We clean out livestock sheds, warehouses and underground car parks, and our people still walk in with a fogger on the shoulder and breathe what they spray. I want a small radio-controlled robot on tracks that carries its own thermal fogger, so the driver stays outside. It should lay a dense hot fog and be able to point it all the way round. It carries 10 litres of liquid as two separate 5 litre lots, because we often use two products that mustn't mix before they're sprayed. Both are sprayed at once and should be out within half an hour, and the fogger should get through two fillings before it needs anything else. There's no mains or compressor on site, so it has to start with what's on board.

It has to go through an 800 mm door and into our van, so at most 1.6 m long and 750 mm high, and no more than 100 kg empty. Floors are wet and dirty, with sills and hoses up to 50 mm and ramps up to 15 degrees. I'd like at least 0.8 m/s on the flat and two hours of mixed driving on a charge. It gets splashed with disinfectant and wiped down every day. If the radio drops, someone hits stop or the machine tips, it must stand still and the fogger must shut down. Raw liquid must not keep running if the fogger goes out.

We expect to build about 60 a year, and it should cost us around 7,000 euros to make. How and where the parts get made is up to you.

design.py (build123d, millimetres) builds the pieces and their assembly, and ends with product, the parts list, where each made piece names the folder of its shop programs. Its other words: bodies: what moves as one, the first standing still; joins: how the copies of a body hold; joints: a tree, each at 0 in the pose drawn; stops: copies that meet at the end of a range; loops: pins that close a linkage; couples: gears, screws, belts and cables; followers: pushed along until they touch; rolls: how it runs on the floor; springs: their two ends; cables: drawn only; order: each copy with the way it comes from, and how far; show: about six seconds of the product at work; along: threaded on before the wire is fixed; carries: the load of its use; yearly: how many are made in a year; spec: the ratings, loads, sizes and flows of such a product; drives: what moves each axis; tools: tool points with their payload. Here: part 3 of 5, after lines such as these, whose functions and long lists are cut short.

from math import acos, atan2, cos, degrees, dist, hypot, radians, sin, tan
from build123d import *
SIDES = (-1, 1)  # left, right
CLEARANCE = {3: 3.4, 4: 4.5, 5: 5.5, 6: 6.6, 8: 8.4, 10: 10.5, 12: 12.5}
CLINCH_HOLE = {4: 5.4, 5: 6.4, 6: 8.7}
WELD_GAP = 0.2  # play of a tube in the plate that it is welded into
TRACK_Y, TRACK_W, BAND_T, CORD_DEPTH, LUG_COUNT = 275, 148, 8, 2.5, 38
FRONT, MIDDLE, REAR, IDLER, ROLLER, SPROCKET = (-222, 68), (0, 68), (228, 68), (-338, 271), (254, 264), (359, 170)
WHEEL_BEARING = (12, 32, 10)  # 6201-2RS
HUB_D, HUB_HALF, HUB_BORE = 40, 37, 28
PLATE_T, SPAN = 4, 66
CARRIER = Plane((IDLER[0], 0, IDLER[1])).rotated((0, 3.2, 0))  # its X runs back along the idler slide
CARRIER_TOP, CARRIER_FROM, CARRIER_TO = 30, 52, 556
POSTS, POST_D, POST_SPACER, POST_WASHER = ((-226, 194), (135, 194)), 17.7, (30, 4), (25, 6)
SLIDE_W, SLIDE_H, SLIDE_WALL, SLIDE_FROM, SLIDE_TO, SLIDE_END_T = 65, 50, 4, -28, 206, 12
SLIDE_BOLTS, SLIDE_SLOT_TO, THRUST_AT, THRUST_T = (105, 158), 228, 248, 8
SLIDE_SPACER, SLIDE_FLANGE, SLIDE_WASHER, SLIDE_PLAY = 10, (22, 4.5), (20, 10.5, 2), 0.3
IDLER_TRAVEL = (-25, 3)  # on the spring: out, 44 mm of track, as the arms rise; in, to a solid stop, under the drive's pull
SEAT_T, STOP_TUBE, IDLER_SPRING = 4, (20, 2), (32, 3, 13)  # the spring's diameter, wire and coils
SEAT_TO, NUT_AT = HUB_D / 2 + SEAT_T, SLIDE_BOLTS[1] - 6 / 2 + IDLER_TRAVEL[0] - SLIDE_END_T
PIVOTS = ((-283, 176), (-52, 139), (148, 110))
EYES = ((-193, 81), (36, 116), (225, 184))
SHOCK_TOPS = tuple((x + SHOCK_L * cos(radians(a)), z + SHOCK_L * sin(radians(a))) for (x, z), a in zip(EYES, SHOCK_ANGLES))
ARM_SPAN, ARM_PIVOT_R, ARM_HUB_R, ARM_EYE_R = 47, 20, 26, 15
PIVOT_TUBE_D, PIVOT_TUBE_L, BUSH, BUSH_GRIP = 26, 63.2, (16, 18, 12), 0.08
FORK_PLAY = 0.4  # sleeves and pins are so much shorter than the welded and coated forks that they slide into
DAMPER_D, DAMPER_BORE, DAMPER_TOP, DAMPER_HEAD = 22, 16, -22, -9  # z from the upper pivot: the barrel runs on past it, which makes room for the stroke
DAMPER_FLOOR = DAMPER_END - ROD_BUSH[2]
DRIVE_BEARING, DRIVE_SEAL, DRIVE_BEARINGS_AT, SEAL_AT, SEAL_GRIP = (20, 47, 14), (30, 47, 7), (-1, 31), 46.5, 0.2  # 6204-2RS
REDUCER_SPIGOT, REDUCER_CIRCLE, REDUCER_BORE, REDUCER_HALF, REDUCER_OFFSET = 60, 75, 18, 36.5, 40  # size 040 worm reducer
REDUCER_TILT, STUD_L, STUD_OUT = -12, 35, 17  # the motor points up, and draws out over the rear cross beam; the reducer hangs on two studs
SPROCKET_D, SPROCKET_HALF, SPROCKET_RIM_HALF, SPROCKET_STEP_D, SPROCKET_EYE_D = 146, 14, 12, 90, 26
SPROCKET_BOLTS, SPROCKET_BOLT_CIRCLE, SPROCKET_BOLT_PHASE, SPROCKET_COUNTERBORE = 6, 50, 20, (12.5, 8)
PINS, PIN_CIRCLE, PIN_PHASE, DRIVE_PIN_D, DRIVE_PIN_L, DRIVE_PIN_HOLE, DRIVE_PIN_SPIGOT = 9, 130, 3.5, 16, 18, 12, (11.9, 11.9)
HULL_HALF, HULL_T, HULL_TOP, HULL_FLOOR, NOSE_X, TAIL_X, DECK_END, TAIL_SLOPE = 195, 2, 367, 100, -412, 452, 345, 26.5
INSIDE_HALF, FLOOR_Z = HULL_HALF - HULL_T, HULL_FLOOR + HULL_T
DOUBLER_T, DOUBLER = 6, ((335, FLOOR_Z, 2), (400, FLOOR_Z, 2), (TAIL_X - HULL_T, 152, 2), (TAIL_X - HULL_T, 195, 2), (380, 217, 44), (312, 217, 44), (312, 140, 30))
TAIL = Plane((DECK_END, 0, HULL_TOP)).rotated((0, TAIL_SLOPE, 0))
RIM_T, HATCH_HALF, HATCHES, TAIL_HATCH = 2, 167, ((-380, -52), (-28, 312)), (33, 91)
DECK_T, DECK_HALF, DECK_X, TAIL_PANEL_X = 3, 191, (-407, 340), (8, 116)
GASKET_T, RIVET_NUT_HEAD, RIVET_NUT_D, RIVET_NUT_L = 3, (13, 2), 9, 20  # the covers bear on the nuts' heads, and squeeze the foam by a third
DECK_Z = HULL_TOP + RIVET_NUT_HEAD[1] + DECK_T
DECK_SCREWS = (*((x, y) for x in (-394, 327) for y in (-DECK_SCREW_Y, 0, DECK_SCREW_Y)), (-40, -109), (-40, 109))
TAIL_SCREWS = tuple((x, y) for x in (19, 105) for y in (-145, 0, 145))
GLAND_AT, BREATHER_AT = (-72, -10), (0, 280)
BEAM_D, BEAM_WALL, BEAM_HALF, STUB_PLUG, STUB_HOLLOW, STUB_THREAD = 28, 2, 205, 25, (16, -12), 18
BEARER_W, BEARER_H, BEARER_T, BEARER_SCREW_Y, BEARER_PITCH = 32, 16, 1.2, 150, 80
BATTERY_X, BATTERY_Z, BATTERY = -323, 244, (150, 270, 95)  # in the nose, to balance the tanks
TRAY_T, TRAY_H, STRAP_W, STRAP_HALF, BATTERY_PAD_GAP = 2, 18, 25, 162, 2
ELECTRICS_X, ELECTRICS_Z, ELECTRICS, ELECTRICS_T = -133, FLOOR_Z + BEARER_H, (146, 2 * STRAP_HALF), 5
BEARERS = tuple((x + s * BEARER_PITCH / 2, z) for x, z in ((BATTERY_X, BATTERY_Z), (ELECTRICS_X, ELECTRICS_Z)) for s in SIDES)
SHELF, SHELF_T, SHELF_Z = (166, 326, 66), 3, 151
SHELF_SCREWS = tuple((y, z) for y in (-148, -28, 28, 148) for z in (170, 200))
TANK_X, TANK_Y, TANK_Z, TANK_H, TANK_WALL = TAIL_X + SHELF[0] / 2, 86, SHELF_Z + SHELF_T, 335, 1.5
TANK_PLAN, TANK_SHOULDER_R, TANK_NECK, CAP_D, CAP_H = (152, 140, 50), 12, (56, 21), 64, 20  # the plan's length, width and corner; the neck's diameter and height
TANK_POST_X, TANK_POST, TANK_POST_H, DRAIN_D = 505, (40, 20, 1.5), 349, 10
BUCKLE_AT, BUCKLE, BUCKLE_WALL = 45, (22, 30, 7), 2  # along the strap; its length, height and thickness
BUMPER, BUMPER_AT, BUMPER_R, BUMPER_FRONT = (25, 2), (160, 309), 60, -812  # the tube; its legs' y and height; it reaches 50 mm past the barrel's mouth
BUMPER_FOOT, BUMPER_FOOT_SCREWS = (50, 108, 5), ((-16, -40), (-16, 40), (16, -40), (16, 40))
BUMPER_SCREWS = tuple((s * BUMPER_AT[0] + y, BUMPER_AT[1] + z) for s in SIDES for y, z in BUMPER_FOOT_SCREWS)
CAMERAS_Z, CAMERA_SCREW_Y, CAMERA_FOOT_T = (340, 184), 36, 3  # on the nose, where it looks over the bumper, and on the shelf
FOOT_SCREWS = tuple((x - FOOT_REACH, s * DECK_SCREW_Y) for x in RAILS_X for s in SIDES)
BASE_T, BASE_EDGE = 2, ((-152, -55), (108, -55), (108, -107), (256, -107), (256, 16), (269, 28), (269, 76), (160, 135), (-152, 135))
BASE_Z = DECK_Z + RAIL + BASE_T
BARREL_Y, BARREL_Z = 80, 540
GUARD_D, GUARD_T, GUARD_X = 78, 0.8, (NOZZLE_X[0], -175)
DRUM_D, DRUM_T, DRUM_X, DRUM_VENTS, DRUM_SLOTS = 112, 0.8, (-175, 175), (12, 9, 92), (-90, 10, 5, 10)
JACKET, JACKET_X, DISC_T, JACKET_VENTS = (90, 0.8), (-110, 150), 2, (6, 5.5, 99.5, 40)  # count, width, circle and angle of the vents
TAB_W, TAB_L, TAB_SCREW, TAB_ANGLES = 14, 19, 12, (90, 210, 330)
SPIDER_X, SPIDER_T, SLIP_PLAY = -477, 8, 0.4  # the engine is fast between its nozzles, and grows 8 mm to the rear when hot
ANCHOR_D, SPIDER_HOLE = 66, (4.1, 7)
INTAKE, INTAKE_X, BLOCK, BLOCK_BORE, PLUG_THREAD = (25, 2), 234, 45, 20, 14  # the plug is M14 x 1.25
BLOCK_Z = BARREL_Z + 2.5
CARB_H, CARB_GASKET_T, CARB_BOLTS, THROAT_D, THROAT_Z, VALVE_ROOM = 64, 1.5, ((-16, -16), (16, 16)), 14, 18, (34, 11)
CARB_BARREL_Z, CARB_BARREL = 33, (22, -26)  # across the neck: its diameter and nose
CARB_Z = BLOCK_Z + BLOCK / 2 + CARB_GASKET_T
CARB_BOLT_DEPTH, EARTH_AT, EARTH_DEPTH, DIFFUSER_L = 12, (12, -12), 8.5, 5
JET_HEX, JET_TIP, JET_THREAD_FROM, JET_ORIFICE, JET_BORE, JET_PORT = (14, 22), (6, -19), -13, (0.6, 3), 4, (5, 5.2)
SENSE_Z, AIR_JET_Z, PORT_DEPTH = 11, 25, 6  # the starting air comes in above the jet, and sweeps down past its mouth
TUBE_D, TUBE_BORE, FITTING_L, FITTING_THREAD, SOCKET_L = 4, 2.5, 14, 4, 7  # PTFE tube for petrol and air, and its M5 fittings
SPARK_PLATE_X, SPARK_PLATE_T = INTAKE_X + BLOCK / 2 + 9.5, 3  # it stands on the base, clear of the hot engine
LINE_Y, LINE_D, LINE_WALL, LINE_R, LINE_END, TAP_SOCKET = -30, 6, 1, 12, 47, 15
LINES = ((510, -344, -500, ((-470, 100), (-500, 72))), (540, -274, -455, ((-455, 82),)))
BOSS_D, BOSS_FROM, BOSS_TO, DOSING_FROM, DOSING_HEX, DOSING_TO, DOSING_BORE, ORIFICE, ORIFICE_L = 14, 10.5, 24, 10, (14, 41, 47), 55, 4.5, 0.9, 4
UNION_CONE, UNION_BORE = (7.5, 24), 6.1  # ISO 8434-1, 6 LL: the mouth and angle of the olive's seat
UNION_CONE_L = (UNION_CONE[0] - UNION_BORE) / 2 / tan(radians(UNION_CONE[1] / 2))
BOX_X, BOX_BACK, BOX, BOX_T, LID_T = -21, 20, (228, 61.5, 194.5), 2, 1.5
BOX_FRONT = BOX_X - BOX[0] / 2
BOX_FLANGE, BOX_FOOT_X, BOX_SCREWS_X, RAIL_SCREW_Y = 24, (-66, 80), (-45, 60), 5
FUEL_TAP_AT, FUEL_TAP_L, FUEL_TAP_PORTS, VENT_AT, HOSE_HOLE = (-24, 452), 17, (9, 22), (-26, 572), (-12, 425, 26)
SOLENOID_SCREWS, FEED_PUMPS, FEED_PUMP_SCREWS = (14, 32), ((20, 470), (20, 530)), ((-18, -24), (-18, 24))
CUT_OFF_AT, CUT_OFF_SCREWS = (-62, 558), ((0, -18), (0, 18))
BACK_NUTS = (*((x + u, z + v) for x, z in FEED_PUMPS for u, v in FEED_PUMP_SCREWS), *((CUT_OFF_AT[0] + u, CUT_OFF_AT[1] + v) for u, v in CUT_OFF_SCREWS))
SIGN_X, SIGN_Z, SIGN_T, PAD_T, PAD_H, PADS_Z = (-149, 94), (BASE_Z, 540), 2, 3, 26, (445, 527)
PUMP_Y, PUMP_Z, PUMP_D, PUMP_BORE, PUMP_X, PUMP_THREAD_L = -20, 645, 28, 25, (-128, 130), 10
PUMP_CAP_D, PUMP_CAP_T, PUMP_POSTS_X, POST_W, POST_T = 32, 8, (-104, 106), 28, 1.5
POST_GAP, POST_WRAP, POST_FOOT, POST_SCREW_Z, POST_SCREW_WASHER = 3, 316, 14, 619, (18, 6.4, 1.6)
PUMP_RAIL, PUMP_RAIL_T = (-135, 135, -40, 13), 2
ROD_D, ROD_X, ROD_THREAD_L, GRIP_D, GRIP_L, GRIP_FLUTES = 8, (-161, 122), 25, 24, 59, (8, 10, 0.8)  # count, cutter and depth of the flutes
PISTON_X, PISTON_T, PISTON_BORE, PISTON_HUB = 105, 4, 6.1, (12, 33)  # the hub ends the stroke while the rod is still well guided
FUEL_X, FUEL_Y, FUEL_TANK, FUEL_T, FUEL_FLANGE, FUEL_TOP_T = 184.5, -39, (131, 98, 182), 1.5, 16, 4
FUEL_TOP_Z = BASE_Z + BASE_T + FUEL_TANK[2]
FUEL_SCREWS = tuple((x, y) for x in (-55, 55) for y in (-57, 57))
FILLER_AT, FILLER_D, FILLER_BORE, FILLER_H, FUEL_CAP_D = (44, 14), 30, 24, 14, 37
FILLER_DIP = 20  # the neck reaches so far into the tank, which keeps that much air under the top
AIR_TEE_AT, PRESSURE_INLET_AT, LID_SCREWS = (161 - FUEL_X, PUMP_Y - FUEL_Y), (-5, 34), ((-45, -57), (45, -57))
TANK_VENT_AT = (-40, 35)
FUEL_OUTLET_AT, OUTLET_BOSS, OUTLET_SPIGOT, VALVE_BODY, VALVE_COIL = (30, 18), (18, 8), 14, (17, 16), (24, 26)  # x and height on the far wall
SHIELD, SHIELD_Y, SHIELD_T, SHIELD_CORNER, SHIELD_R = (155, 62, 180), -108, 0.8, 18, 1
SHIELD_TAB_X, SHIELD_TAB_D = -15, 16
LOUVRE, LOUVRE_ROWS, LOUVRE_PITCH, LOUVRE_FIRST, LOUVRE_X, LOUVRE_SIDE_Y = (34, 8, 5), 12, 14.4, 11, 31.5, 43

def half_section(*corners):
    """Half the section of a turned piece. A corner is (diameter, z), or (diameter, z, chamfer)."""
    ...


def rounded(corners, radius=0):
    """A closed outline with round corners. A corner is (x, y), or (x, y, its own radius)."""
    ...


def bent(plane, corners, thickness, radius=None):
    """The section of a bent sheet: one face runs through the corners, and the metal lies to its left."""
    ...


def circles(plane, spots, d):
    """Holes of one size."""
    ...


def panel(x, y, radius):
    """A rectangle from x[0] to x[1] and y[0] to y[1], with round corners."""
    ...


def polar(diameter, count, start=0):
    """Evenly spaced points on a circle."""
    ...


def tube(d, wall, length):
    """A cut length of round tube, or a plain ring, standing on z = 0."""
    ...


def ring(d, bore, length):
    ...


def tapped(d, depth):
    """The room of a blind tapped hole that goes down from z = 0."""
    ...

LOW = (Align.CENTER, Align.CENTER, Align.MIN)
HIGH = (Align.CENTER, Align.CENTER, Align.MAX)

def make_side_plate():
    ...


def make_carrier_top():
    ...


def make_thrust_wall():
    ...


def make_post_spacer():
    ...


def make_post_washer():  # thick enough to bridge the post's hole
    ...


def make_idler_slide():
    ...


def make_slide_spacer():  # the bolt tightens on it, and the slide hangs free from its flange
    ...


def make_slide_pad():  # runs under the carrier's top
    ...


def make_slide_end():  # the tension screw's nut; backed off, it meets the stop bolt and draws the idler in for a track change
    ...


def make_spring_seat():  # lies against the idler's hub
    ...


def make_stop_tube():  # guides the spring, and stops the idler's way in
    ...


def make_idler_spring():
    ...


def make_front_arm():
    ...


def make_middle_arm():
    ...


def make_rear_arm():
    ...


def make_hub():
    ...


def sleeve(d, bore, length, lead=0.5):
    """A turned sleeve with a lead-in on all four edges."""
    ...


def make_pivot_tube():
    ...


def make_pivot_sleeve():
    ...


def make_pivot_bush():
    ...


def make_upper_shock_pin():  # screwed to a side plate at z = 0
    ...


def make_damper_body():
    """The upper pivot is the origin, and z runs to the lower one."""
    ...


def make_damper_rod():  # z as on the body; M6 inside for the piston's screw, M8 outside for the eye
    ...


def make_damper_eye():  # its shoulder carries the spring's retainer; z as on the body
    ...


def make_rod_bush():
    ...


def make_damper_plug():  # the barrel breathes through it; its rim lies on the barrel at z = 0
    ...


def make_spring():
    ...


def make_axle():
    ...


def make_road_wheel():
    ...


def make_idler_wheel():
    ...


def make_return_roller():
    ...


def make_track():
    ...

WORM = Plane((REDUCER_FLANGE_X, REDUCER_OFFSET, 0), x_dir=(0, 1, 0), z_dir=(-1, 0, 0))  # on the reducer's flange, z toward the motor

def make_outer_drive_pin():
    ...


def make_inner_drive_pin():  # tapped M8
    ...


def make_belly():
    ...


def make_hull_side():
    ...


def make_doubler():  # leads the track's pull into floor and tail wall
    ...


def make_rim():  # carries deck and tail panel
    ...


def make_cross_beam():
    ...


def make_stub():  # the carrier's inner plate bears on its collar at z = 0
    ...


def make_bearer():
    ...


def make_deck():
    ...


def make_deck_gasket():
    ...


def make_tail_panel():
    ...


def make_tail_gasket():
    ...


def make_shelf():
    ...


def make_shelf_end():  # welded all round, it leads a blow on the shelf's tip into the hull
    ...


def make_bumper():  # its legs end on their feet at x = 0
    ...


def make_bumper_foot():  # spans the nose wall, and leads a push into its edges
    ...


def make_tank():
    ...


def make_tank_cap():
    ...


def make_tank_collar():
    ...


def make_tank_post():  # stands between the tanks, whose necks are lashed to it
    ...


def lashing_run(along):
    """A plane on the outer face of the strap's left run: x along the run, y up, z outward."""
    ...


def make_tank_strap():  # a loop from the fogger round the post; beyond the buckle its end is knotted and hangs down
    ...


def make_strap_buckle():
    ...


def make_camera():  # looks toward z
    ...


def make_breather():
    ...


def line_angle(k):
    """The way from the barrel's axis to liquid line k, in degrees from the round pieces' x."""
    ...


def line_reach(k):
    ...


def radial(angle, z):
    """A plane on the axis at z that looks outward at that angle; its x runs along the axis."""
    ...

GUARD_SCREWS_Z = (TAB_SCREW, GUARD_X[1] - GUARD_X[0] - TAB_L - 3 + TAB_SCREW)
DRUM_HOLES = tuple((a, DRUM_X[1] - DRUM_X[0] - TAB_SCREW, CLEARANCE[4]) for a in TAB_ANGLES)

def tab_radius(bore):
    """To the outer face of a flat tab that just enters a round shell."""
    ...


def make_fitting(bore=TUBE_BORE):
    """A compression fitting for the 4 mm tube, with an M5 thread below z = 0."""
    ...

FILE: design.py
def tube_socket(d, length):
    """The boss of a push-in or compression port, with its mouth at z = length."""
    with BuildPart() as boss:
        revolve(half_section((0, 0), (d + 4, 0), (d + 4, length, 0.5), (d, length), (d, length - SOCKET_L), (0, length - SOCKET_L)), Axis.Z)
    return boss.part


# ---------------------------------------------------------------- liquid lines

def make_dosing_nozzle():  # z from the barrel's axis; the outer end is a 6 mm compression union, M10 x 1
    flats, hex_from, hex_to = DOSING_HEX
    seat = BOSS_TO + 1
    with BuildPart() as nozzle:
        revolve(half_section((ORIFICE, DOSING_FROM), (8, DOSING_FROM, 1), (8, seat - 2.5), (6.4, seat - 2.5), (6.4, seat), (12, seat, 0.3), (12, hex_from),
                             (17, hex_from), (17, hex_to), (8.6, hex_to), (8.6, hex_to + 2), (10, hex_to + 2), (10, DOSING_TO, 0.6), (UNION_CONE[0], DOSING_TO),
                             (UNION_BORE, DOSING_TO - UNION_CONE_L), (UNION_BORE, LINE_END), (DOSING_BORE, LINE_END),
                             (DOSING_BORE, DOSING_FROM + ORIFICE_L), (ORIFICE, DOSING_FROM + ORIFICE_L)), Axis.Z)
        with BuildSketch():
            RegularPolygon(flats / 2, 6, major_radius=False)
        extrude(amount=DOSING_TO, mode=Mode.INTERSECT)
    return nozzle.part


def make_union_nut():
    with BuildPart() as nut:
        with BuildSketch():
            RegularPolygon(12 / 2, 6, major_radius=False)
        extrude(amount=11)
        Hole(10 / 2, 5.5)
        with Locations((0, 0, 5.5)):  # the olive
            Cone(UNION_BORE / 2, UNION_CONE[0] / 2, UNION_CONE_L, align=HIGH)
        Hole(LINE_D / 2)
    return nut.part


def line_corners(k):
    """From the tap to the nozzle, in the plane of line k: x as in the robot, y from the barrel's axis."""
    _, tap, nozzle, corners = LINES[k]
    return ((tap - TAP_SOCKET, line_reach(k)), (tap - TAP_SOCKET - 28, line_reach(k)), *corners, (nozzle, LINE_END))


def bent_line(k):
    with BuildPart() as line:
        with BuildLine():
            FilletPolyline(line_corners(k), radius=LINE_R)
        with BuildSketch(Plane(line_corners(k)[0], z_dir=(-1, 0, 0))):
            Circle(LINE_D / 2)
            Circle(LINE_D / 2 - LINE_WALL, mode=Mode.SUBTRACT)
        sweep()
    return line.part


def make_lower_nozzle_line():
    return bent_line(0)


def make_upper_nozzle_line():
    return bent_line(1)


def feed_length(k):
    return BOX_FRONT + BOX_T + TAP_SOCKET - (LINES[k][1] + TAP_SOCKET)


def make_lower_feed_line():
    return tube(LINE_D, LINE_WALL, feed_length(0))


def make_upper_feed_line():
    return tube(LINE_D, LINE_WALL, feed_length(1))


def make_tap_body():
    """The passage runs along x, and the stem points to -y."""
    with BuildPart() as body:
        with Locations(Plane.YZ):
            Cylinder(5.5, 30)
        with BuildSketch(Plane.YZ.offset(TAP_SOCKET - 1), Plane.YZ.offset(-TAP_SOCKET - 10)):
            RegularPolygon(12 / 2, 6, major_radius=False)
        extrude(amount=11)
        with Locations(Plane.XZ):
            Cylinder(7.5, 18)
            Cylinder(9.1 / 2, 12.2, mode=Mode.SUBTRACT)
            Cylinder(5.1 / 2, 10, align=LOW, mode=Mode.SUBTRACT)
        with Locations(Plane.YZ):
            Hole(4 / 2)
        with Locations([Plane.YZ.offset(s * (TAP_SOCKET + 10)) for s in SIDES]):
            Hole(LINE_D / 2, 10)
    return body.part


def make_tap_lever(length):
    """The plug with its lever, which stands across the line when shut."""
    with BuildPart() as lever:
        with Locations(Plane.XZ):
            Cylinder(9 / 2, 12)
            Cylinder(5 / 2, 16, align=LOW)
        Hole(4 / 2)
        with BuildSketch(Plane.XZ.offset(11)):
            SlotCenterPoint((0, length / 2), (0, length), 10)
        extrude(amount=3)
    return lever.part


def make_solenoid_valve():  # its 6 mm push-in ports lie on the x axis
    with BuildPart() as valve:
        Box(34, 18, 22, align=(Align.MIN, Align.CENTER, Align.CENTER))
        Box(5, 40, 22, align=(Align.MIN, Align.MIN, Align.CENTER))
        extrude(circles(Plane.XZ, [(21, 0)], 24), amount=-42)
        with Locations(Plane.YZ):
            add(tube_socket(LINE_D, 44))
            Hole(3 / 2)
            Hole(LINE_D / 2, TAP_SOCKET)
            with Locations([(y, 0) for y in SOLENOID_SCREWS]):
                Hole(4 / 2, 5)
    return valve.part


def make_feed_pump():
    with BuildPart() as pump:
        Box(36, 58, 6, align=(Align.MAX, Align.CENTER, Align.MIN))
        extrude(circles(Plane.YZ, [(0, 20)], 29), amount=50)
        Box(36, 38, 40, align=(Align.MAX, Align.CENTER, Align.MIN))
        with Locations([Plane((-36, 9 * s, 28), z_dir=(-1, 0, 0)) for s in SIDES]):
            add(tube_socket(LINE_D, 12))
        with Locations(FEED_PUMP_SCREWS):
            Hole(CLEARANCE[4] / 2)
    return pump.part


def make_pressure_switch():
    with BuildPart() as switch:
        Box(22, 48, 4, align=LOW)
        Cylinder(12, 22, align=LOW)
        with Locations(Plane((0, 0, 16), z_dir=(1, 0, 0))):
            add(tube_socket(TUBE_D, 22))
        with Locations(CUT_OFF_SCREWS):
            Hole(CLEARANCE[4] / 2)
    return switch.part


def make_bulkhead_valve():
    """A small valve with an M10 x 1 neck and a push-in port below z = 0."""
    with BuildPart() as valve:
        with BuildSketch():
            RegularPolygon(14 / 2, 6, major_radius=False)
        extrude(amount=8)
        Cylinder(10 / 2, 9, align=HIGH)
        with Locations(Rot(180, 0, 0)):
            add(tube_socket(TUBE_D, 18))
        Hole(3 / 2)
    return valve.part


def make_stop_knob():
    with BuildPart() as knob:
        revolve(half_section((0, 0), (3, 0), (3, 8), (8, 8), (8, 12), (13, 12), (13, 22, 1.5), (0, 22)), Axis.Z)
    return knob.part


def make_fuel_tap():
    """A stud M10 x 1 below z = 0, the stem toward z, and compression ports toward -x and -y."""
    height, reach = FUEL_TAP_PORTS
    with BuildPart() as tap:
        Box(16, 16, FUEL_TAP_L, align=LOW)
        Cylinder(10 / 2, 9, align=HIGH)
        for way in ((-1, 0, 0), (0, -1, 0)):
            port = Plane((0, 0, height), z_dir=way)
            with Locations(port):
                add(tube_socket(TUBE_D, reach))
            extrude(circles(port, [(0, 0)], TUBE_BORE), amount=reach, mode=Mode.SUBTRACT)
    return tap.part


def make_fuel_tap_wing():
    with BuildPart() as wing:
        Cylinder(6, 6, align=LOW)
        with BuildSketch(Plane.XY.offset(4)):
            SlotOverall(26, 8)
        extrude(amount=10)
    return wing.part


# ---------------------------------------------------------------- equipment box and sign

def make_box_chassis():
    """The origin is under the middle of the back wall's outer face."""
    half, depth, high = BOX[0] / 2, BOX[1], BOX[2]
    relief, lip_to, lip = 3 * BOX_T, 46, 22
    inside = lambda y, z: (y - BOX_BACK, z - BASE_Z)
    front, rear, back = Plane.YZ.offset(-half), Plane.YZ.offset(half - BOX_T), Plane.XZ
    with BuildPart() as box:
        extrude(bent(Plane.XY.offset(relief), ((half, relief - depth), (half, 0), (-half, 0), (-half, relief - depth)), BOX_T), amount=high - 2 * relief, dir=(0, 0, 1))
        extrude(bent(Plane.XY.offset(relief), ((half - lip, -depth), (half, -depth), (half, 0), (-half, 0), (-half, -depth), (lip - half, -depth)), BOX_T),
                amount=lip_to - relief, dir=(0, 0, 1))
        extrude(bent(Plane.YZ.offset(BOX_FOOT_X[0]), ((BOX_FLANGE, BOX_T), (0, BOX_T), (0, high), (-BOX_FLANGE, high)), BOX_T), amount=BOX_FOOT_X[1] - BOX_FOOT_X[0],
                dir=(1, 0, 0))
        with BuildSketch(front, rear):
            Polygon((relief - depth, 0), (-relief, 0), (-relief, high), (3 - depth, high), (-depth, high - 3), (-depth, lip_to + 4), (relief - depth, lip_to + 4), align=None)
        extrude(amount=BOX_T)
        with BuildSketch(front):
            for k, (z, *_) in enumerate(LINES):  # the lines slide into open notches
                y0, z0 = inside(LINE_Y, z)
                SlotCenterPoint((y0 + 15 * cos(radians(line_angle(k))), z0 + 15 * sin(radians(line_angle(k)))), (y0, z0), LINE_D + 0.6)
                add(circles(Plane.XY, [(y0 + y, z0) for y in SOLENOID_SCREWS], CLEARANCE[4]))
            add(circles(Plane.XY, (inside(*FUEL_TAP_AT), inside(*VENT_AT)), 10.2))
        extrude(amount=BOX_T, mode=Mode.SUBTRACT)
        extrude(circles(rear, [inside(*HOSE_HOLE[:2])], HOSE_HOLE[2]), amount=BOX_T, mode=Mode.SUBTRACT)
        extrude(circles(back, [(x - BOX_X, z - BASE_Z) for x, z in BACK_NUTS], CLINCH_HOLE[4]), amount=BOX_T, mode=Mode.SUBTRACT)
        extrude(circles(Plane.XY.offset(high), [(x, RAIL_SCREW_Y - BOX_BACK) for x in BOX_SCREWS_X], CLINCH_HOLE[4]), amount=-BOX_T, mode=Mode.SUBTRACT)
        extrude(circles(Plane.XY, [(x, BOX_FLANGE / 2 + 2) for x in BOX_SCREWS_X], CLEARANCE[5]), amount=BOX_T, mode=Mode.SUBTRACT)
    return box.part


def make_box_cover():  # the pump rail's screws hold its top, and the clips in front of the sign its foot
    with BuildPart() as cover:
        extrude(bent(Plane.YZ, ((-BOX[1], 0), (-BOX[1], BOX[2]), (0, BOX[2])), LID_T), amount=BOX[0] / 2, both=True)
        with Locations([(x, RAIL_SCREW_Y - BOX_BACK, BOX[2]) for x in BOX_SCREWS_X]):
            Hole(CLEARANCE[4] / 2)
    return cover.part


def make_grommet(hole, wall):
    with BuildPart() as grommet:
        revolve(half_section((hole - 3, -1.5), (hole + 2, -1.5), (hole + 2, 0), (hole, 0), (hole, wall), (hole + 2, wall), (hole + 2, wall + 1.5),
                             (hole - 3, wall + 1.5)), Axis.Z)
    return grommet.part


def make_sign_pad():
    with BuildPart() as pad:
        Box(BOX[0], PAD_H, PAD_T, align=(Align.CENTER, Align.MIN, Align.MIN))
    return pad.part


def make_sign():
    with BuildPart() as sign:
        extrude(panel(SIGN_X, (0, SIGN_Z[1] - SIGN_Z[0]), 1.5), amount=SIGN_T)
    return sign.part


# ---------------------------------------------------------------- hand pump

PUMP_RAIL_Z = BASE_Z + BOX[2] + LID_T


def make_pump_rail():
    with BuildPart() as rail:
        extrude(panel(PUMP_RAIL[:2], PUMP_RAIL[2:], 4), amount=PUMP_RAIL_T)
        with Locations([(BOX_X + x, RAIL_SCREW_Y) for x in BOX_SCREWS_X]):
            Hole(CLEARANCE[4] / 2)
    return rail.part


def post_corners():
    """The inner face of one side of a pump post: the foot's tip, the heel, the knee, and where it meets the barrel."""
    high, short = PUMP_Z - PUMP_RAIL_Z - PUMP_RAIL_T, radians(180 - POST_WRAP / 2)
    y, z = PUMP_D / 2 * sin(short), high - PUMP_D / 2 * cos(short)
    return (POST_FOOT, 0), (POST_GAP / 2, 0), (POST_GAP / 2, z - (y - POST_GAP / 2) * tan(short)), (y, z)

def make_pump_post():  # a band round the barrel, whose legs a screw draws together
    tip, heel, knee, cheek = post_corners()
    high = PUMP_Z - PUMP_RAIL_Z - PUMP_RAIL_T
    with BuildPart() as post:
        with BuildSketch(Plane.YZ):
            with Locations((0, high)):
                Circle(PUMP_D / 2 + POST_T)
                Circle(PUMP_D / 2, mode=Mode.SUBTRACT)
                Polygon((0, 0), *((2 * s * cheek[0], 2 * (cheek[1] - high)) for s in SIDES), align=None, mode=Mode.SUBTRACT)
        extrude(amount=POST_W / 2, both=True)
        for turn in (0, 180):
            extrude(bent(Plane.YZ.rotated((0, 0, turn)), (cheek, knee, heel, tip), POST_T), amount=POST_W / 2, both=True)
        with Locations(Plane.XZ.shift_origin((0, 0, high + POST_SCREW_Z - PUMP_Z))):
            Hole(CLEARANCE[6] / 2)
    return post.part


def make_pump_barrel():  # M28 x 1 at both ends
    return sleeve(PUMP_D, PUMP_BORE, PUMP_X[1] - PUMP_X[0], 0.5)


def pump_cap(hole):
    """The barrel's end bears at z = 0; the thread ends in a relief."""
    with BuildPart() as cap:
        revolve(half_section((hole, 0), (hole, -PUMP_CAP_T), (PUMP_CAP_D, -PUMP_CAP_T, 2), (PUMP_CAP_D, PUMP_THREAD_L - 1, 0.5), (PUMP_D, PUMP_THREAD_L - 1),
                             (PUMP_D, 2), (PUMP_D + 0.4, 2), (PUMP_D + 0.4, 0)), Axis.Z)
    return cap.part


def make_pump_guide_cap():  # air is drawn in round the rod
    return pump_cap(ROD_D + 0.2)


def make_pump_outlet_cap():
    return pump_cap(5)


def make_pump_rod():
    length, shoulder = ROD_X[1] - ROD_X[0], PISTON_X - ROD_X[0]
    with BuildPart() as rod:
        revolve(half_section((0, 0), (ROD_D, 0, 0.8), (ROD_D, shoulder), (6, shoulder), (6, length, 0.7), (0, length)), Axis.Z)
    return rod.part


def make_piston():  # the rod's shoulder bears at z = 0
    (hub, reach), d = PISTON_HUB, PUMP_BORE - 0.4
    with BuildPart() as piston:
        revolve(half_section((PISTON_BORE, 0), (ROD_D + 0.2, 0), (ROD_D + 0.2, -reach, 0.3), (hub, -reach, 0.3), (hub, 0), (d, 0, 0.3), (d, PISTON_T, 0.3),
                             (PISTON_BORE, PISTON_T, 0.3)), Axis.Z)
    return piston.part


def make_pump_cup():  # lets air past on the pull and seals on the push
    with BuildPart() as cup:
        revolve(half_section((6.2, 0), (PUMP_BORE - 1.5, 0), (PUMP_BORE + 1.2, 9), (PUMP_BORE - 2, 9), (PUMP_BORE - 5, 2), (6.2, 2)), Axis.Z)
    return cup.part


GRIP_FLUTE_SPOTS = polar(GRIP_D + GRIP_FLUTES[1] - 2 * GRIP_FLUTES[2], GRIP_FLUTES[0])


def make_pump_grip():
    with BuildPart() as grip:
        revolve(half_section((0, -GRIP_L), (GRIP_D, -GRIP_L, 1.5), (GRIP_D, -GRIP_L / 2), (GRIP_D - 4, 0, 1), (0, 0)), Axis.Z)
        add(tapped(8, ROD_THREAD_L + 1), mode=Mode.SUBTRACT)
        extrude(circles(Plane.XY, GRIP_FLUTE_SPOTS, GRIP_FLUTES[1]), amount=-GRIP_L, mode=Mode.SUBTRACT)
    return grip.part


def make_air_elbow():
    """An M5 thread below z = 0, and a 6 mm push-in port toward -y."""
    reach = FUEL_X + AIR_TEE_AT[0] - PUMP_X[1] - PUMP_CAP_T
    with BuildPart() as elbow:
        revolve(half_section((0, -FITTING_THREAD), (5, -FITTING_THREAD), (5, 0), (12, 0), (12, reach + 6, 2), (0, reach + 6)), Axis.Z)
        extrude(circles(Plane.XZ, [(0, reach)], 11), amount=22)
        extrude(circles(Plane.XZ, [(0, reach)], 6), amount=22, mode=Mode.SUBTRACT)
        Hole(2.5 / 2, reach)
    return elbow.part


def make_air_tee():
    """An M5 stem below z = 0, whose check valve lets air into the tank only; push-in ports upward and toward x."""
    with BuildPart() as tee:
        revolve(half_section((0, -FITTING_THREAD), (5, -FITTING_THREAD), (5, 0), (15, 0), (15, 12, 2), (0, 12)), Axis.Z)
        for d, mode in ((TUBE_D + 3, Mode.ADD), (TUBE_D, Mode.SUBTRACT)):
            extrude(circles(Plane.YZ, [(0, 6)], d), amount=11, mode=mode)
        extrude(circles(Plane.XY.offset(2), [(0, 0)], 6), amount=10, mode=Mode.SUBTRACT)
        Hole(2.5 / 2)
    return tee.part


def elbow_valve():
    """An M5 stem below z = 0, and a port for the 4 mm tube toward -x."""
    with BuildPart() as valve:
        revolve(half_section((0, -FITTING_THREAD), (5, -FITTING_THREAD), (5, 0), (12, 0), (12, 8, 1), (0, 8)), Axis.Z)
        port = Plane((0, 0, 4), z_dir=(-1, 0, 0))
        for d, mode in ((TUBE_D + 3, Mode.ADD), (TUBE_D, Mode.SUBTRACT)):
            extrude(circles(port, [(0, 0)], d), amount=11, mode=mode)
        Hole(2.5 / 2, 5)
    return valve.part


def make_tank_vent():  # a ball shuts it when the robot tips
    return elbow_valve()


def make_pressure_inlet():  # its tube leaves in a bow, which follows the engine as that grows
    return elbow_valve()


def make_check_valve():  # lets the engine's pressure into the fuel tank
    return elbow_valve()


# ---------------------------------------------------------------- fuel tank and louvred guard

def make_fuel_tank_wall():  # with the outlet wall it makes the sleeve
    x, y = FUEL_TANK[0] / 2, FUEL_TANK[1] / 2
    with BuildPart() as wall:
        extrude(bent(Plane.XY, ((FUEL_T - x, -y), (x, -y), (x, y)), FUEL_T), amount=FUEL_TANK[2], dir=(0, 0, 1))
    return wall.part


def make_outlet_wall():
    with BuildPart() as wall:
        add(make_fuel_tank_wall())
        extrude(circles(Plane.XZ, [(-FUEL_OUTLET_AT[0], FUEL_OUTLET_AT[1])], OUTLET_SPIGOT + WELD_GAP), amount=FUEL_TANK[1], mode=Mode.SUBTRACT)
    return wall.part


def make_outlet_boss():  # M10 x 1; it lies on the wall at z = 0
    d, high = OUTLET_BOSS
    with BuildPart() as boss:
        revolve(half_section((10, -FUEL_T), (OUTLET_SPIGOT, -FUEL_T, 0.3), (OUTLET_SPIGOT, 0), (d, 0), (d, high, 0.5), (10, high)), Axis.Z)
    return boss.part


def make_petrol_valve():  # its M10 x 1 inlet lies below z = 0, and its M5 outlet toward y
    (flats, high), (coil, length) = VALVE_BODY, VALVE_COIL
    with BuildPart() as valve:
        with BuildSketch():
            RegularPolygon(flats / 2, 6, major_radius=False)
        extrude(amount=high)
        revolve(half_section((0, high), (coil, high, 1), (coil, high + length, 2), (0, high + length)), Axis.Z)
        Cylinder(10 / 2, OUTLET_BOSS[1], align=HIGH)
        Hole(3 / 2, high / 2 + 2)
        with Locations(Plane((0, flats / 2, high / 2), z_dir=(0, 1, 0))):
            add(tapped(5, FITTING_THREAD + 1.5), mode=Mode.SUBTRACT)
    return valve.part


def make_fuel_tank_floor():
    with BuildPart() as floor:
        with BuildSketch():
            RectangleRounded(FUEL_TANK[0] + 6, FUEL_TANK[1] + 2 * FUEL_FLANGE, 4)
        extrude(amount=BASE_T)
        with Locations(FUEL_SCREWS):
            Hole(CLEARANCE[5] / 2)
    return floor.part


def make_fuel_tank_top():
    x, y = FUEL_TANK[0] / 2, FUEL_TANK[1] / 2
    with BuildPart() as top:
        extrude(rounded(((-x, -y - FUEL_FLANGE, 16), (x, -y - FUEL_FLANGE, 16), (x, y), (-x, y)), 1), amount=FUEL_TOP_T)
        for spots, d in (([FILLER_AT], FILLER_BORE + 3 + WELD_GAP), ((AIR_TEE_AT, PRESSURE_INLET_AT, TANK_VENT_AT), 5), (LID_SCREWS, 4)):
            with Locations(spots):
                Hole(d / 2)
    return top.part


def make_filler_neck():  # M30 x 1.5
    foot = -FUEL_TOP_T - FILLER_DIP
    with BuildPart() as neck:
        revolve(half_section((FILLER_BORE, foot), (FILLER_BORE + 3, foot, 0.3), (FILLER_BORE + 3, 0), (FILLER_D, 0), (FILLER_D, FILLER_H, 1),
                             (FILLER_BORE, FILLER_H, 0.3)), Axis.Z)
    return neck.part


FUEL_CAP_FLUTES, FLUTE = polar(FUEL_CAP_D + 3, 16), (5, 10)


def make_fuel_cap():
    with BuildPart() as cap:
        revolve(half_section((0, 0), (FILLER_D + 0.6, 0), (FILLER_D + 0.6, -3.15), (FILLER_D, -3.15), (FILLER_D, -12), (FUEL_CAP_D, -12), (FUEL_CAP_D, 3, 1.5), (0, 3)),
                Axis.Z)
        with Locations([(x, y, 3) for x, y in FUEL_CAP_FLUTES]):
            Hole(FLUTE[0] / 2, FLUTE[1])
    return cap.part


def make_fuel_cap_seal():
    return ring(FILLER_D, FILLER_BORE - 4, CARB_GASKET_T)


SHIELD_PLAN = ((-SHIELD[0] / 2, SHIELD[1]), (-SHIELD[0] / 2, SHIELD_CORNER), (SHIELD_CORNER - SHIELD[0] / 2, 0),
               (SHIELD[0] / 2 - SHIELD_CORNER, 0), (SHIELD[0] / 2, SHIELD_CORNER), (SHIELD[0] / 2, SHIELD[1]))


def louvre_hood():
    """What a louvre encloses above the sheet; it opens toward -y."""
    length, width, high = LOUVRE
    with BuildPart() as hood:
        with BuildSketch(Plane.YZ):
            Polygon((-width / 2, 0), (width / 2, 0), (-width / 2, high), align=None)
        extrude(amount=length / 2, both=True)
        with BuildSketch(Plane.XZ):
            Polygon((-length / 2, 0), (length / 2, 0), (length / 2 - high, high), (high - length / 2, high), align=None)
        extrude(amount=width, both=True, mode=Mode.INTERSECT)
    return hood.part


def make_louvred_guard():
    columns = [((s * LOUVRE_X, 0), (1, 0, 0), (0, -1, 0)) for s in SIDES] + [((s * SHIELD[0] / 2, LOUVRE_SIDE_Y), (0, s, 0), (s, 0, 0)) for s in SIDES]
    places = [Plane((*at, LOUVRE_FIRST + row * LOUVRE_PITCH), along, out) for at, along, out in columns for row in range(LOUVRE_ROWS)]
    hood = louvre_hood()
    with BuildPart() as guard:
        extrude(bent(Plane.XY, SHIELD_PLAN, SHIELD_T, SHIELD_R), amount=SHIELD[2], dir=(0, 0, 1))
        with Locations(places):
            add(hood)
        with Locations([place.offset(-SHIELD_T) for place in places]):
            add(hood, mode=Mode.SUBTRACT)
    return guard.part


def make_guard_floor():  # a push on the guard's foot goes through it into the tank
    half, front, root = FUEL_TANK[0] / 2 + 1, FUEL_Y - FUEL_TANK[1] / 2 - SHIELD_Y - 0.6, 3
    with BuildPart() as floor:
        with BuildSketch():
            add(rounded(SHIELD_PLAN, SHIELD_R + SHIELD_T))
            add(panel((-half, half), (front, 2 * SHIELD[1]), 1), mode=Mode.SUBTRACT)
            with Locations((SHIELD_TAB_X, 0)):
                Rectangle(SHIELD_TAB_D + 3, 2 * root, mode=Mode.SUBTRACT)
        extrude(amount=SHIELD_T)
        extrude(bent(Plane.YZ.offset(SHIELD_TAB_X), ((root, SHIELD_T), (0, SHIELD_T), (0, -root)), SHIELD_T), amount=SHIELD_TAB_D / 2, both=True)
        with BuildSketch(Plane.XZ):  # a round tab hangs over the base's edge
            with Locations((SHIELD_TAB_X, -root)):
                Circle(SHIELD_TAB_D / 2)
                Rectangle(SHIELD_TAB_D, SHIELD_TAB_D, align=(Align.CENTER, Align.MIN), mode=Mode.SUBTRACT)
        extrude(amount=-SHIELD_T)
    return floor.part


def make_guard_lid():
    with BuildPart() as lid:
        extrude(rounded(SHIELD_PLAN, SHIELD_R + SHIELD_T), amount=SHIELD_T)
        with Locations([(x, y + FUEL_Y - SHIELD_Y) for x, y in LID_SCREWS]):
            Hole(CLEARANCE[4] / 2)
    return lid.part


# ---------------------------------------------------------------- standard parts

KEY_SIZE = {3: 2.5, 4: 3, 5: 4, 6: 5, 8: 6, 10: 8, 12: 10}


def screw(d, length, head, key, depth):
    """A screw from its head's corners; the socket is so deep."""
    top = head[-1][1]
    with BuildPart() as piece:
        revolve(half_section((0, -length), (d, -length, min(0.6, 0.12 * d)), (d, 0), *head, (0, top)), Axis.Z)
        with BuildSketch(Plane.XY.offset(top)):
            RegularPolygon(key / 2, 6, major_radius=False)
        extrude(amount=-depth, mode=Mode.SUBTRACT)
    return piece.part


def make_cap_screw(d, length):  # ISO 4762
    head = {4: 7, 5: 8.5, 6: 10, 8: 13, 10: 16, 12: 18}[d]
    return screw(d, length, ((head, 0), (head, d, 0.1 * d)), KEY_SIZE[d], 0.55 * d)


def make_button_screw(d, length):  # ISO 7380
    head, high, key = {3: (5.7, 1.65, 2), 4: (7.6, 2.2, 2.5), 5: (9.5, 2.75, 3), 6: (10.5, 3.3, 4), 8: (14, 4.4, 5)}[d]
    return screw(d, length, ((head, 0), (head, 0.15 * high), (0.9 * head, 0.4 * high), (0.7 * head, 0.78 * high), (1.2 * key, high)), key, 0.6 * high)


def make_tapping_screw(d, length):
    return screw(d, length, ((8, 0), (8, 3, 1)), 2.5, 1.8)


def make_pan_screw(d, length):  # ISO 7045
    head, high = 2 * d, 4.6
    with BuildPart() as piece:
        revolve(half_section((0, -length), (d, -length, 0.1 * d), (d, 0), (head, 0), (head, 2), (0.6 * head, high), (0, high)), Axis.Z)
        with BuildSketch(Plane.XY.offset(high)):
            for turn in (45, 135):
                Rectangle(6.8, 1.3, rotation=turn)
        extrude(amount=-3, mode=Mode.SUBTRACT)
    return piece.part


def make_hex_bolt(d, length):  # ISO 4017
    with BuildPart() as bolt:
        with BuildSketch():
            RegularPolygon(16 / 2, 6, major_radius=False)
        extrude(amount=6.4)
        Cylinder(d / 2, length, align=HIGH)
    return bolt.part


def make_stud(d, length):
    with BuildPart() as stud:
        revolve(half_section((0, -length), (d, -length, 0.1 * d), (d, 0), (0, 0)), Axis.Z)
    return stud.part


def make_nut(d, flats, high, collar=0):
    """A hexagon nut; a lock nut's collar holds its nylon ring."""
    with BuildPart() as nut:
        with BuildSketch():
            RegularPolygon(flats / 2, 6, major_radius=False)
        extrude(amount=high)
        if collar:
            with Locations((0, 0, high)):
                Cone(0.47 * flats, 0.4 * flats, collar, align=LOW)
        Hole(d / 2)
    return nut.part


def make_clinch_nut(d):
    body, high = {4: (7.9, 2), 5: (8.7, 2), 6: (11, 4)}[d]
    with BuildPart() as nut:
        revolve(half_section((d, -0.9), (CLINCH_HOLE[d], -0.9), (CLINCH_HOLE[d], 0), (body, 0), (body, high), (d, high)), Axis.Z)
    return nut.part


def make_rivet_nut():  # M6 with a closed end, as set: its bulge grips the rim
    (head, high), d, length = RIVET_NUT_HEAD, RIVET_NUT_D, RIVET_NUT_L
    with BuildPart() as nut:
        revolve(half_section((0, -length), (d, -length, 1), (d, -RIM_T - 1.5), (d + 3, -RIM_T - 1.5), (d + 3, -RIM_T), (d, -RIM_T), (d, 0), (head, 0), (head, high),
                             (7, high), (7, -4), (6, -4), (6, 3 - length), (0, 3 - length)), Axis.Z)
    return nut.part


def make_inner_ring(bore, outside, width):
    return ring(bore + 0.32 * (outside - bore), bore, width)


def make_outer_ring(bore, outside, width):
    return ring(outside, bore + 0.32 * (outside - bore) + 0.1, width)


# ---------------------------------------------------------------- places

UP, DOWN, BACK, FORWARD, RIGHT, LEFT = (0, 0, 1), (0, 0, -1), (1, 0, 0), (-1, 0, 0), (0, 1, 0), (0, -1, 0)


def upright(x, y, z):
    """A plate's x and y become the robot's x and z; its thickness runs to the left."""
    return Location((x, y, z), (90, 0, 0))


def across(at, y, way, turn=0):
    """On the axis at (x, z), with z toward the side 'way', turned by an angle as seen from the left."""
    return Location((at[0], y, at[1]), (-90 * way, 0, 0)) * Rot(0, 0, -way * turn)


def lengthwise(x, y, z, way=1):
    """With z to the rear (or to the front), and y up."""
    return Plane((x, y, z), x_dir=(0, way, 0), z_dir=(way, 0, 0)).location


def on_barrel(x, way=1):
    return lengthwise(x, BARREL_Y, BARREL_Z, way)


def in_carrier(side, along=0, up=0):
    return Pos(0, side * TRACK_Y, 0) * CARRIER.location * Pos(along, 0, up)


def in_unit(at, side, end, out, turn=0):
    """On an axis of a track unit, so far from its middle toward that end."""
    return across(at, side * TRACK_Y + end * out, end, turn)


def on_shock(side, k, along=0):
    way = Vector(EYES[k][0] - SHOCK_TOPS[k][0], 0, EYES[k][1] - SHOCK_TOPS[k][1]).normalized()
    return Plane((SHOCK_TOPS[k][0], side * TRACK_Y, SHOCK_TOPS[k][1]), x_dir=Vector(RIGHT).cross(way), z_dir=way).offset(along).location


def on_drive(side, out=0):
    return across(SPROCKET, side * (HULL_HALF + out), side, PIN_PHASE)


def on_housing(side, out=0):
    return across(SPROCKET, side * (HULL_HALF + out), side, REDUCER_TILT)


REDUCER_Y = INSIDE_HALF - DOUBLER_T - REDUCER_HALF
SPROCKET_OUT = TRACK_Y - HULL_HALF
SPROCKET_SEAT = SPROCKET_OUT + SPROCKET_HALF - SPROCKET_COUNTERBORE[1]


def on_reducer(side):
    return upright(SPROCKET[0], side * REDUCER_Y, SPROCKET[1]) * Rot(0, 0, REDUCER_TILT)


def on_worm(side, along=0):
    return on_reducer(side) * WORM.offset(along).location


def on_tail(x=0, y=0, z=0):
    """From the tail panel's outer face."""
    return TAIL.location * Pos(x, y, z + DECK_Z - HULL_TOP)


def on_tank(side, x=0, z=0):
    return Pos(TANK_X + x, side * TANK_Y, TANK_Z + z)


def on_electrics(x=0, y=0, z=0):
    return Pos(ELECTRICS_X + x, y, ELECTRICS_Z + ELECTRICS_T + z)


def on_tray(x=0, y=0, z=0):
    return Pos(BATTERY_X + x, y, BATTERY_Z + TRAY_T + z)


def line_way(k):
    return (0, cos(radians(line_angle(k))), sin(radians(line_angle(k))))


def on_nozzle(k, out=0):
    return Plane((LINES[k][2], BARREL_Y, BARREL_Z), x_dir=BACK, z_dir=line_way(k)).offset(out).location


def on_line(k):
    return Plane((0, BARREL_Y, BARREL_Z), x_dir=BACK, z_dir=Vector(BACK).cross(Vector(line_way(k)))).location


def on_intake(x=0, y=0, z=0):
    return Pos(INTAKE_X + x, BARREL_Y + y, z)


def on_igniter_plate(x=0, y=0, z=0):
    return on_barrel(SPARK_PLATE_X) * Pos(x, y, z)


def on_jet(out=0):
    """From the fuel jet's shoulder, which lies on a copper washer; its port looks forward and down."""
    return across((INTAKE_X, CARB_Z + THROAT_Z), BARREL_Y + BLOCK / 2 + 1 + out, 1, -45)


def on_outlet(out=0):
    """From the fuel tank's far wall; the petrol valve's outlet looks forward."""
    return across((FUEL_X + FUEL_OUTLET_AT[0], BASE_Z + BASE_T + FUEL_OUTLET_AT[1]), FUEL_Y + FUEL_TANK[1] / 2 + out, 1, -90)


def on_earth(out=0):
    return across((INTAKE_X + EARTH_AT[0], BLOCK_Z + EARTH_AT[1]), BARREL_Y - BLOCK / 2 - out, -1)


def on_fuel_tank(x=0, y=0, z=0):
    return Pos(FUEL_X + x, FUEL_Y + y, z)


def on_pump(x, way=1):
    return lengthwise(x, PUMP_Y, PUMP_Z, way)


def spot(place):
    return tuple(round(v, 3) for v in place.position)


def heading(place, way=1):
    return tuple(round(way * v, 6) for v in Plane(place).z_dir)


UPSIDE_DOWN = Rot(180, 0, 0)
ARMS = [(s, k) for s in SIDES for k in range(3)]
END_ARMS = [(s, k) for s, k in ARMS if k != 1]
SLIDE_HEAD = CARRIER_TOP + SLIDE_WASHER[2] + SLIDE_PLAY + SLIDE_FLANGE[1]
STATIONS = [(s, k) for s in SIDES for k in range(5)]
WHEEL_ENDS = [(s, k, e) for s, k in STATIONS for e in SIDES]
ARM_ENDS = [(s, k, e) for s, k in ARMS for e in SIDES]
PIN_SPOTS, SPROCKET_SPOTS = polar(PIN_CIRCLE, PINS), polar(SPROCKET_BOLT_CIRCLE, SPROCKET_BOLTS, SPROCKET_BOLT_PHASE)
GUARD_SCREW_PLACES = [on_barrel(GUARD_X[0]) * radial(a, z).offset(GUARD_D / 2).location for z in GUARD_SCREWS_Z for a in TAB_ANGLES]
DRUM_SCREW_PLACES = [on_barrel(DRUM_X[0]) * radial(a, z).offset(DRUM_D / 2).location for a, z, _ in DRUM_HOLES]
SPIDER_SCREW_PLACES = [on_barrel(SPIDER_X) * radial(a, 0).offset(ANCHOR_D / 2).location for a in TAB_ANGLES]
TAB_NUT_PLACES = [place * Pos(0, 0, tab_radius(d - 2 * t) - DISC_T - d / 2) * UPSIDE_DOWN
                  for places, d, t in ((GUARD_SCREW_PLACES, GUARD_D, GUARD_T), (DRUM_SCREW_PLACES, DRUM_D, DRUM_T)) for place in places]
BOX_NEAR = BOX_BACK - BOX[1]
CHECK_VALVE = Plane((INTAKE_X + CARB_BARREL[1], BARREL_Y, CARB_Z + CARB_BARREL_Z), x_dir=RIGHT, z_dir=FORWARD).location
SENSE_PORT, AIR_PORT = (across((INTAKE_X, CARB_Z + z), BARREL_Y - BLOCK / 2, -1) for z in (SENSE_Z, AIR_JET_Z))
JET_INLET = on_jet(JET_PORT[0]) * Pos(0, JET_HEX[0] / 2) * Rot(-90, 0, 0)
VALVE_OUTLET = on_outlet(OUTLET_BOSS[1] + VALVE_BODY[1] / 2) * Pos(0, VALVE_BODY[0] / 2) * Rot(-90, 0, 0)
PRESSURE_INLET = on_fuel_tank(*PRESSURE_INLET_AT, FUEL_TOP_Z + FUEL_TOP_T) * Rot(0, 0, 180)
SPARK_PLUG = across((INTAKE_X, BARREL_Z), BARREL_Y + BLOCK / 2, 1)
CAMERA_PLACES = [lengthwise(NOSE_X, 0, CAMERAS_Z[0], -1), lengthwise(TAIL_X + SHELF[0], 0, CAMERAS_Z[1])]


if __name__ == "__main__":
    side_plate, hub, axle, pivot_tube, bush = make_side_plate(), make_hub(), make_axle(), make_pivot_tube(), make_pivot_bush()
    road_wheel, idler_wheel, roller, track, spring = make_road_wheel(), make_idler_wheel(), make_return_roller(), make_track(), make_spring()
    front_arm, middle_arm, rear_arm = make_front_arm(), make_middle_arm(), make_rear_arm()
    damper_body, damper_rod, damper_eye, trunnion_pin = make_damper_body(), make_damper_rod(), make_damper_eye(), make_upper_shock_pin()
    wheel_inner, wheel_outer = make_inner_ring(*WHEEL_BEARING), make_outer_ring(*WHEEL_BEARING)
    drive_inner, drive_outer = make_inner_ring(*DRIVE_BEARING), make_outer_ring(*DRIVE_BEARING)
    washer_6, washer_10, lock_nut_6 = ring(12, 6.4, 1.6), ring(20, 10.5, 2), make_nut(6, 10, 5.2, 1.8)
    lock_nut_10, thin_nut_10 = make_nut(10, 16, 8.4, 3), make_nut(10, 16, 5)
    outer_pin, inner_pin, pin_screw = make_outer_drive_pin(), make_inner_drive_pin(), make_cap_screw(8, 55)
    button_4x6, button_4x8, button_5x8, button_5x12 = (make_button_screw(*size) for size in ((4, 6), (4, 8), (5, 8), (5, 12)))
    button_6x10, button_6x12, button_6x16, button_8x16 = (make_button_screw(*size) for size in ((6, 10), (6, 12), (6, 16), (8, 16)))
    cap_8x16, tapping_screw, fitting, clinch_4, rivet_nut = make_cap_screw(8, 16), make_tapping_screw(4.2, 13), make_fitting(), make_clinch_nut(4), make_rivet_nut()

    assembly = Compound(children=[
        # hull
        Location() * make_belly(),  # Belly-1
        *[upright(0, s * (HULL_HALF - HULL_T / 2) + HULL_T / 2, 0) * make_hull_side() for s in SIDES],  # Hull side
        *[upright(0, s * (INSIDE_HALF - DOUBLER_T / 2) + DOUBLER_T / 2, 0) * make_doubler() for s in SIDES],  # Doubler
        Location() * make_rim(),  # Rim-1
        *[across(post, -BEAM_HALF, 1) * make_cross_beam() for post in POSTS],  # Cross beam
        *[across(post, s * (TRACK_Y - HUB_HALF), s) * make_stub() for s in SIDES for post in POSTS],  # Stub
        *[Pos(x, 0, z) * make_bearer() for x, z in BEARERS],  # Bearer
        *[Pos(x, s * BEARER_SCREW_Y, z - BEARER_T) * UPSIDE_DOWN * make_clinch_nut(6) for x, z in BEARERS for s in SIDES],  # Bearer nut
        *[Pos(x, y, HULL_TOP) * rivet_nut for x, y in DECK_SCREWS + FOOT_SCREWS],  # Rivet nut
        *[TAIL.location * Pos(x, y) * rivet_nut for x, y in TAIL_SCREWS],  # Rivet nut
        lengthwise(TAIL_X, *BREATHER_AT) * make_breather(),  # Breather-1
        lengthwise(TAIL_X - HULL_T, *BREATHER_AT, -1) * make_nut(12, 17, 5),  # Breather nut-1
        Pos(0, 0, DECK_Z - DECK_T - GASKET_T) * make_deck_gasket(),  # Deck gasket-1
        Pos(0, 0, DECK_Z - DECK_T) * make_deck(),  # Deck-1
        *[Pos(x, y, DECK_Z) * button_6x16 for x, y in DECK_SCREWS],  # Deck screw
        on_tail(z=-GASKET_T - DECK_T) * make_tail_gasket(),  # Tail gasket-1
        on_tail(z=-DECK_T) * make_tail_panel(),  # Tail panel-1
        *[on_tail(x, y) * button_6x16 for x, y in TAIL_SCREWS],  # Tail screw
        Pos(TANK_X, 0, SHELF_Z) * make_shelf(),  # Shelf-1
        *[upright(TANK_X, s * (SHELF[1] - SHELF_T) / 2 + SHELF_T / 2, SHELF_Z) * make_shelf_end() for s in SIDES],  # Shelf end
        Pos(TANK_POST_X, 0, TANK_Z) * make_tank_post(),  # Tank post-1
        *[lengthwise(TAIL_X - HULL_T, y, z, -1) * make_clinch_nut(6) for y, z in SHELF_SCREWS],  # Shelf nut
        *[lengthwise(TAIL_X + SHELF_T, y, z) * button_6x10 for y, z in SHELF_SCREWS],  # Shelf screw
        Pos(NOSE_X - BUMPER_FOOT[2], 0, BUMPER_AT[1]) * make_bumper(),  # Bumper-1
        *[lengthwise(NOSE_X, s * BUMPER_AT[0], BUMPER_AT[1], -1) * make_bumper_foot() for s in SIDES],  # Bumper foot
        *[lengthwise(NOSE_X + HULL_T, y, z) * make_clinch_nut(6) for y, z in BUMPER_SCREWS],  # Bumper nut
        *[lengthwise(NOSE_X - BUMPER_FOOT[2], y, z, -1) * button_6x12 for y, z in BUMPER_SCREWS],  # Bumper screw
        *[place * make_camera() for place in CAMERA_PLACES],  # Camera
        *[place * Pos(s * CAMERA_SCREW_Y, 0, -wall) * UPSIDE_DOWN * clinch_4 for place, wall in zip(CAMERA_PLACES, (HULL_T, SHELF_T)) for s in SIDES],  # Camera nut
        *[place * Pos(s * CAMERA_SCREW_Y, 0, CAMERA_FOOT_T) * button_4x8 for place in CAMERA_PLACES for s in SIDES],  # Camera screw
        *[on_tank(s) * make_tank() for s in SIDES],  # Tank
        *[on_tank(s, z=TANK_H + TANK_NECK[1]) * make_tank_cap() for s in SIDES],  # Tank cap
        *[on_tank(s) * make_tank_collar() for s in SIDES],  # Tank collar
        Location() * make_tank_strap(),  # Tank strap-1
        lashing_run(BUCKLE_AT).location * make_strap_buckle(),  # Strap buckle-1
        # carriers and tensioners
        *[upright(0, s * TRACK_Y + e * (SPAN + PLATE_T) / 2 + PLATE_T / 2, 0) * side_plate for s in SIDES for e in SIDES],  # Side plate
        *[in_carrier(s, up=CARRIER_TOP - PLATE_T) * make_carrier_top() for s in SIDES],  # Carrier top
        *[in_carrier(s) * lengthwise(THRUST_AT, 0, 0) * make_thrust_wall() for s in SIDES],  # Thrust wall
        *[in_unit(post, s, 1, -SPAN / 2) * make_post_spacer() for s in SIDES for post in POSTS],  # Post spacer
        *[in_unit(post, s, s, HUB_HALF) * make_post_washer() for s in SIDES for post in POSTS],  # Post washer
        *[in_unit(post, s, s, HUB_HALF + POST_WASHER[1]) * make_cap_screw(10, 20) for s in SIDES for post in POSTS],  # Post screw
        *[in_carrier(s) * make_idler_slide() for s in SIDES],  # Idler slide
        *[in_carrier(s, x, SLIDE_H / 2 - SLIDE_WALL) * UPSIDE_DOWN * make_clinch_nut(6) for s in SIDES for x in SLIDE_BOLTS],  # Slide nut
        *[in_carrier(s) * lengthwise(SEAT_TO - SEAT_T, 0, 0) * make_spring_seat() for s in SIDES],  # Spring seat
        *[in_carrier(s) * lengthwise(SEAT_TO, 0, 0) * make_idler_spring() for s in SIDES],  # Idler spring
        *[in_carrier(s) * lengthwise(SEAT_TO + IDLER_TRAVEL[1], 0, 0) * make_stop_tube() for s in SIDES],  # Stop tube

        *[in_carrier(s) * lengthwise(NUT_AT, 0, 0) * make_slide_end() for s in SIDES],  # Slide end
        *[in_carrier(s, up=SLIDE_H / 2) * make_slide_pad() for s in SIDES],  # Slide pad
        *[in_carrier(s, x, SLIDE_H / 2) * make_slide_spacer() for s in SIDES for x in SLIDE_BOLTS],  # Slide spacer
        *[in_carrier(s, x, CARRIER_TOP + SLIDE_PLAY) * ring(*SLIDE_WASHER) for s in SIDES for x in SLIDE_BOLTS],  # Slide washer
        *[in_carrier(s, SLIDE_BOLTS[0], SLIDE_HEAD) * make_button_screw(6, 20) for s in SIDES],  # Slide bolt
        *[in_carrier(s, SLIDE_BOLTS[1], SLIDE_HEAD) * make_button_screw(6, 25) for s in SIDES],  # Stop bolt
        *[in_carrier(s) * lengthwise(THRUST_AT + THRUST_T + 0.1, 0, 0) * make_hex_bolt(10, 150) for s in SIDES],  # Tension screw
        *[in_carrier(s) * lengthwise(THRUST_AT - 5 * k, 0, 0, -1) * thin_nut_10 for s in SIDES for k in range(2)],  # Thrust nut
        # swing arms and shocks
        *[upright(PIVOTS[0][0], s * TRACK_Y + e * (ARM_SPAN + PLATE_T) / 2 + PLATE_T / 2, PIVOTS[0][1]) * front_arm for s in SIDES for e in SIDES],  # Front arm
        *[upright(PIVOTS[1][0], s * TRACK_Y + e * (ARM_SPAN + PLATE_T) / 2 + PLATE_T / 2, PIVOTS[1][1]) * middle_arm for s in SIDES for e in SIDES],  # Middle arm
        *[upright(PIVOTS[2][0], s * TRACK_Y + e * (ARM_SPAN + PLATE_T) / 2 + PLATE_T / 2, PIVOTS[2][1]) * rear_arm for s in SIDES for e in SIDES],  # Rear arm
        *[in_unit(PIVOTS[k], s, 1, -PIVOT_TUBE_L / 2) * pivot_tube for s, k in ARMS],  # Pivot tube
        *[in_unit(PIVOTS[k], s, e, PIVOT_TUBE_L / 2) * bush for s, k, e in ARM_ENDS],  # Pivot bush
        *[in_unit(PIVOTS[k], s, 1, (FORK_PLAY - SPAN) / 2) * make_pivot_sleeve() for s, k in ARMS],  # Pivot sleeve
        *[in_unit(PIVOTS[k], s, s, HUB_HALF) * make_cap_screw(12, 90) for s, k in ARMS],  # Pivot bolt
        *[in_unit(PIVOTS[k], s, -s, HUB_HALF) * make_nut(12, 18, 10.8, 3.6) for s, k in ARMS],  # Pivot nut
        *[on_shock(s, k) * damper_body for s, k in ARMS],  # Damper body
        *[on_shock(s, k, DAMPER_FLOOR) * make_rod_bush() for s, k in ARMS],  # Rod bush
        *[on_shock(s, k, DAMPER_TOP) * make_damper_plug() for s, k in ARMS],  # Damper plug
        *[on_shock(s, k) * damper_rod for s, k in ARMS],  # Damper rod
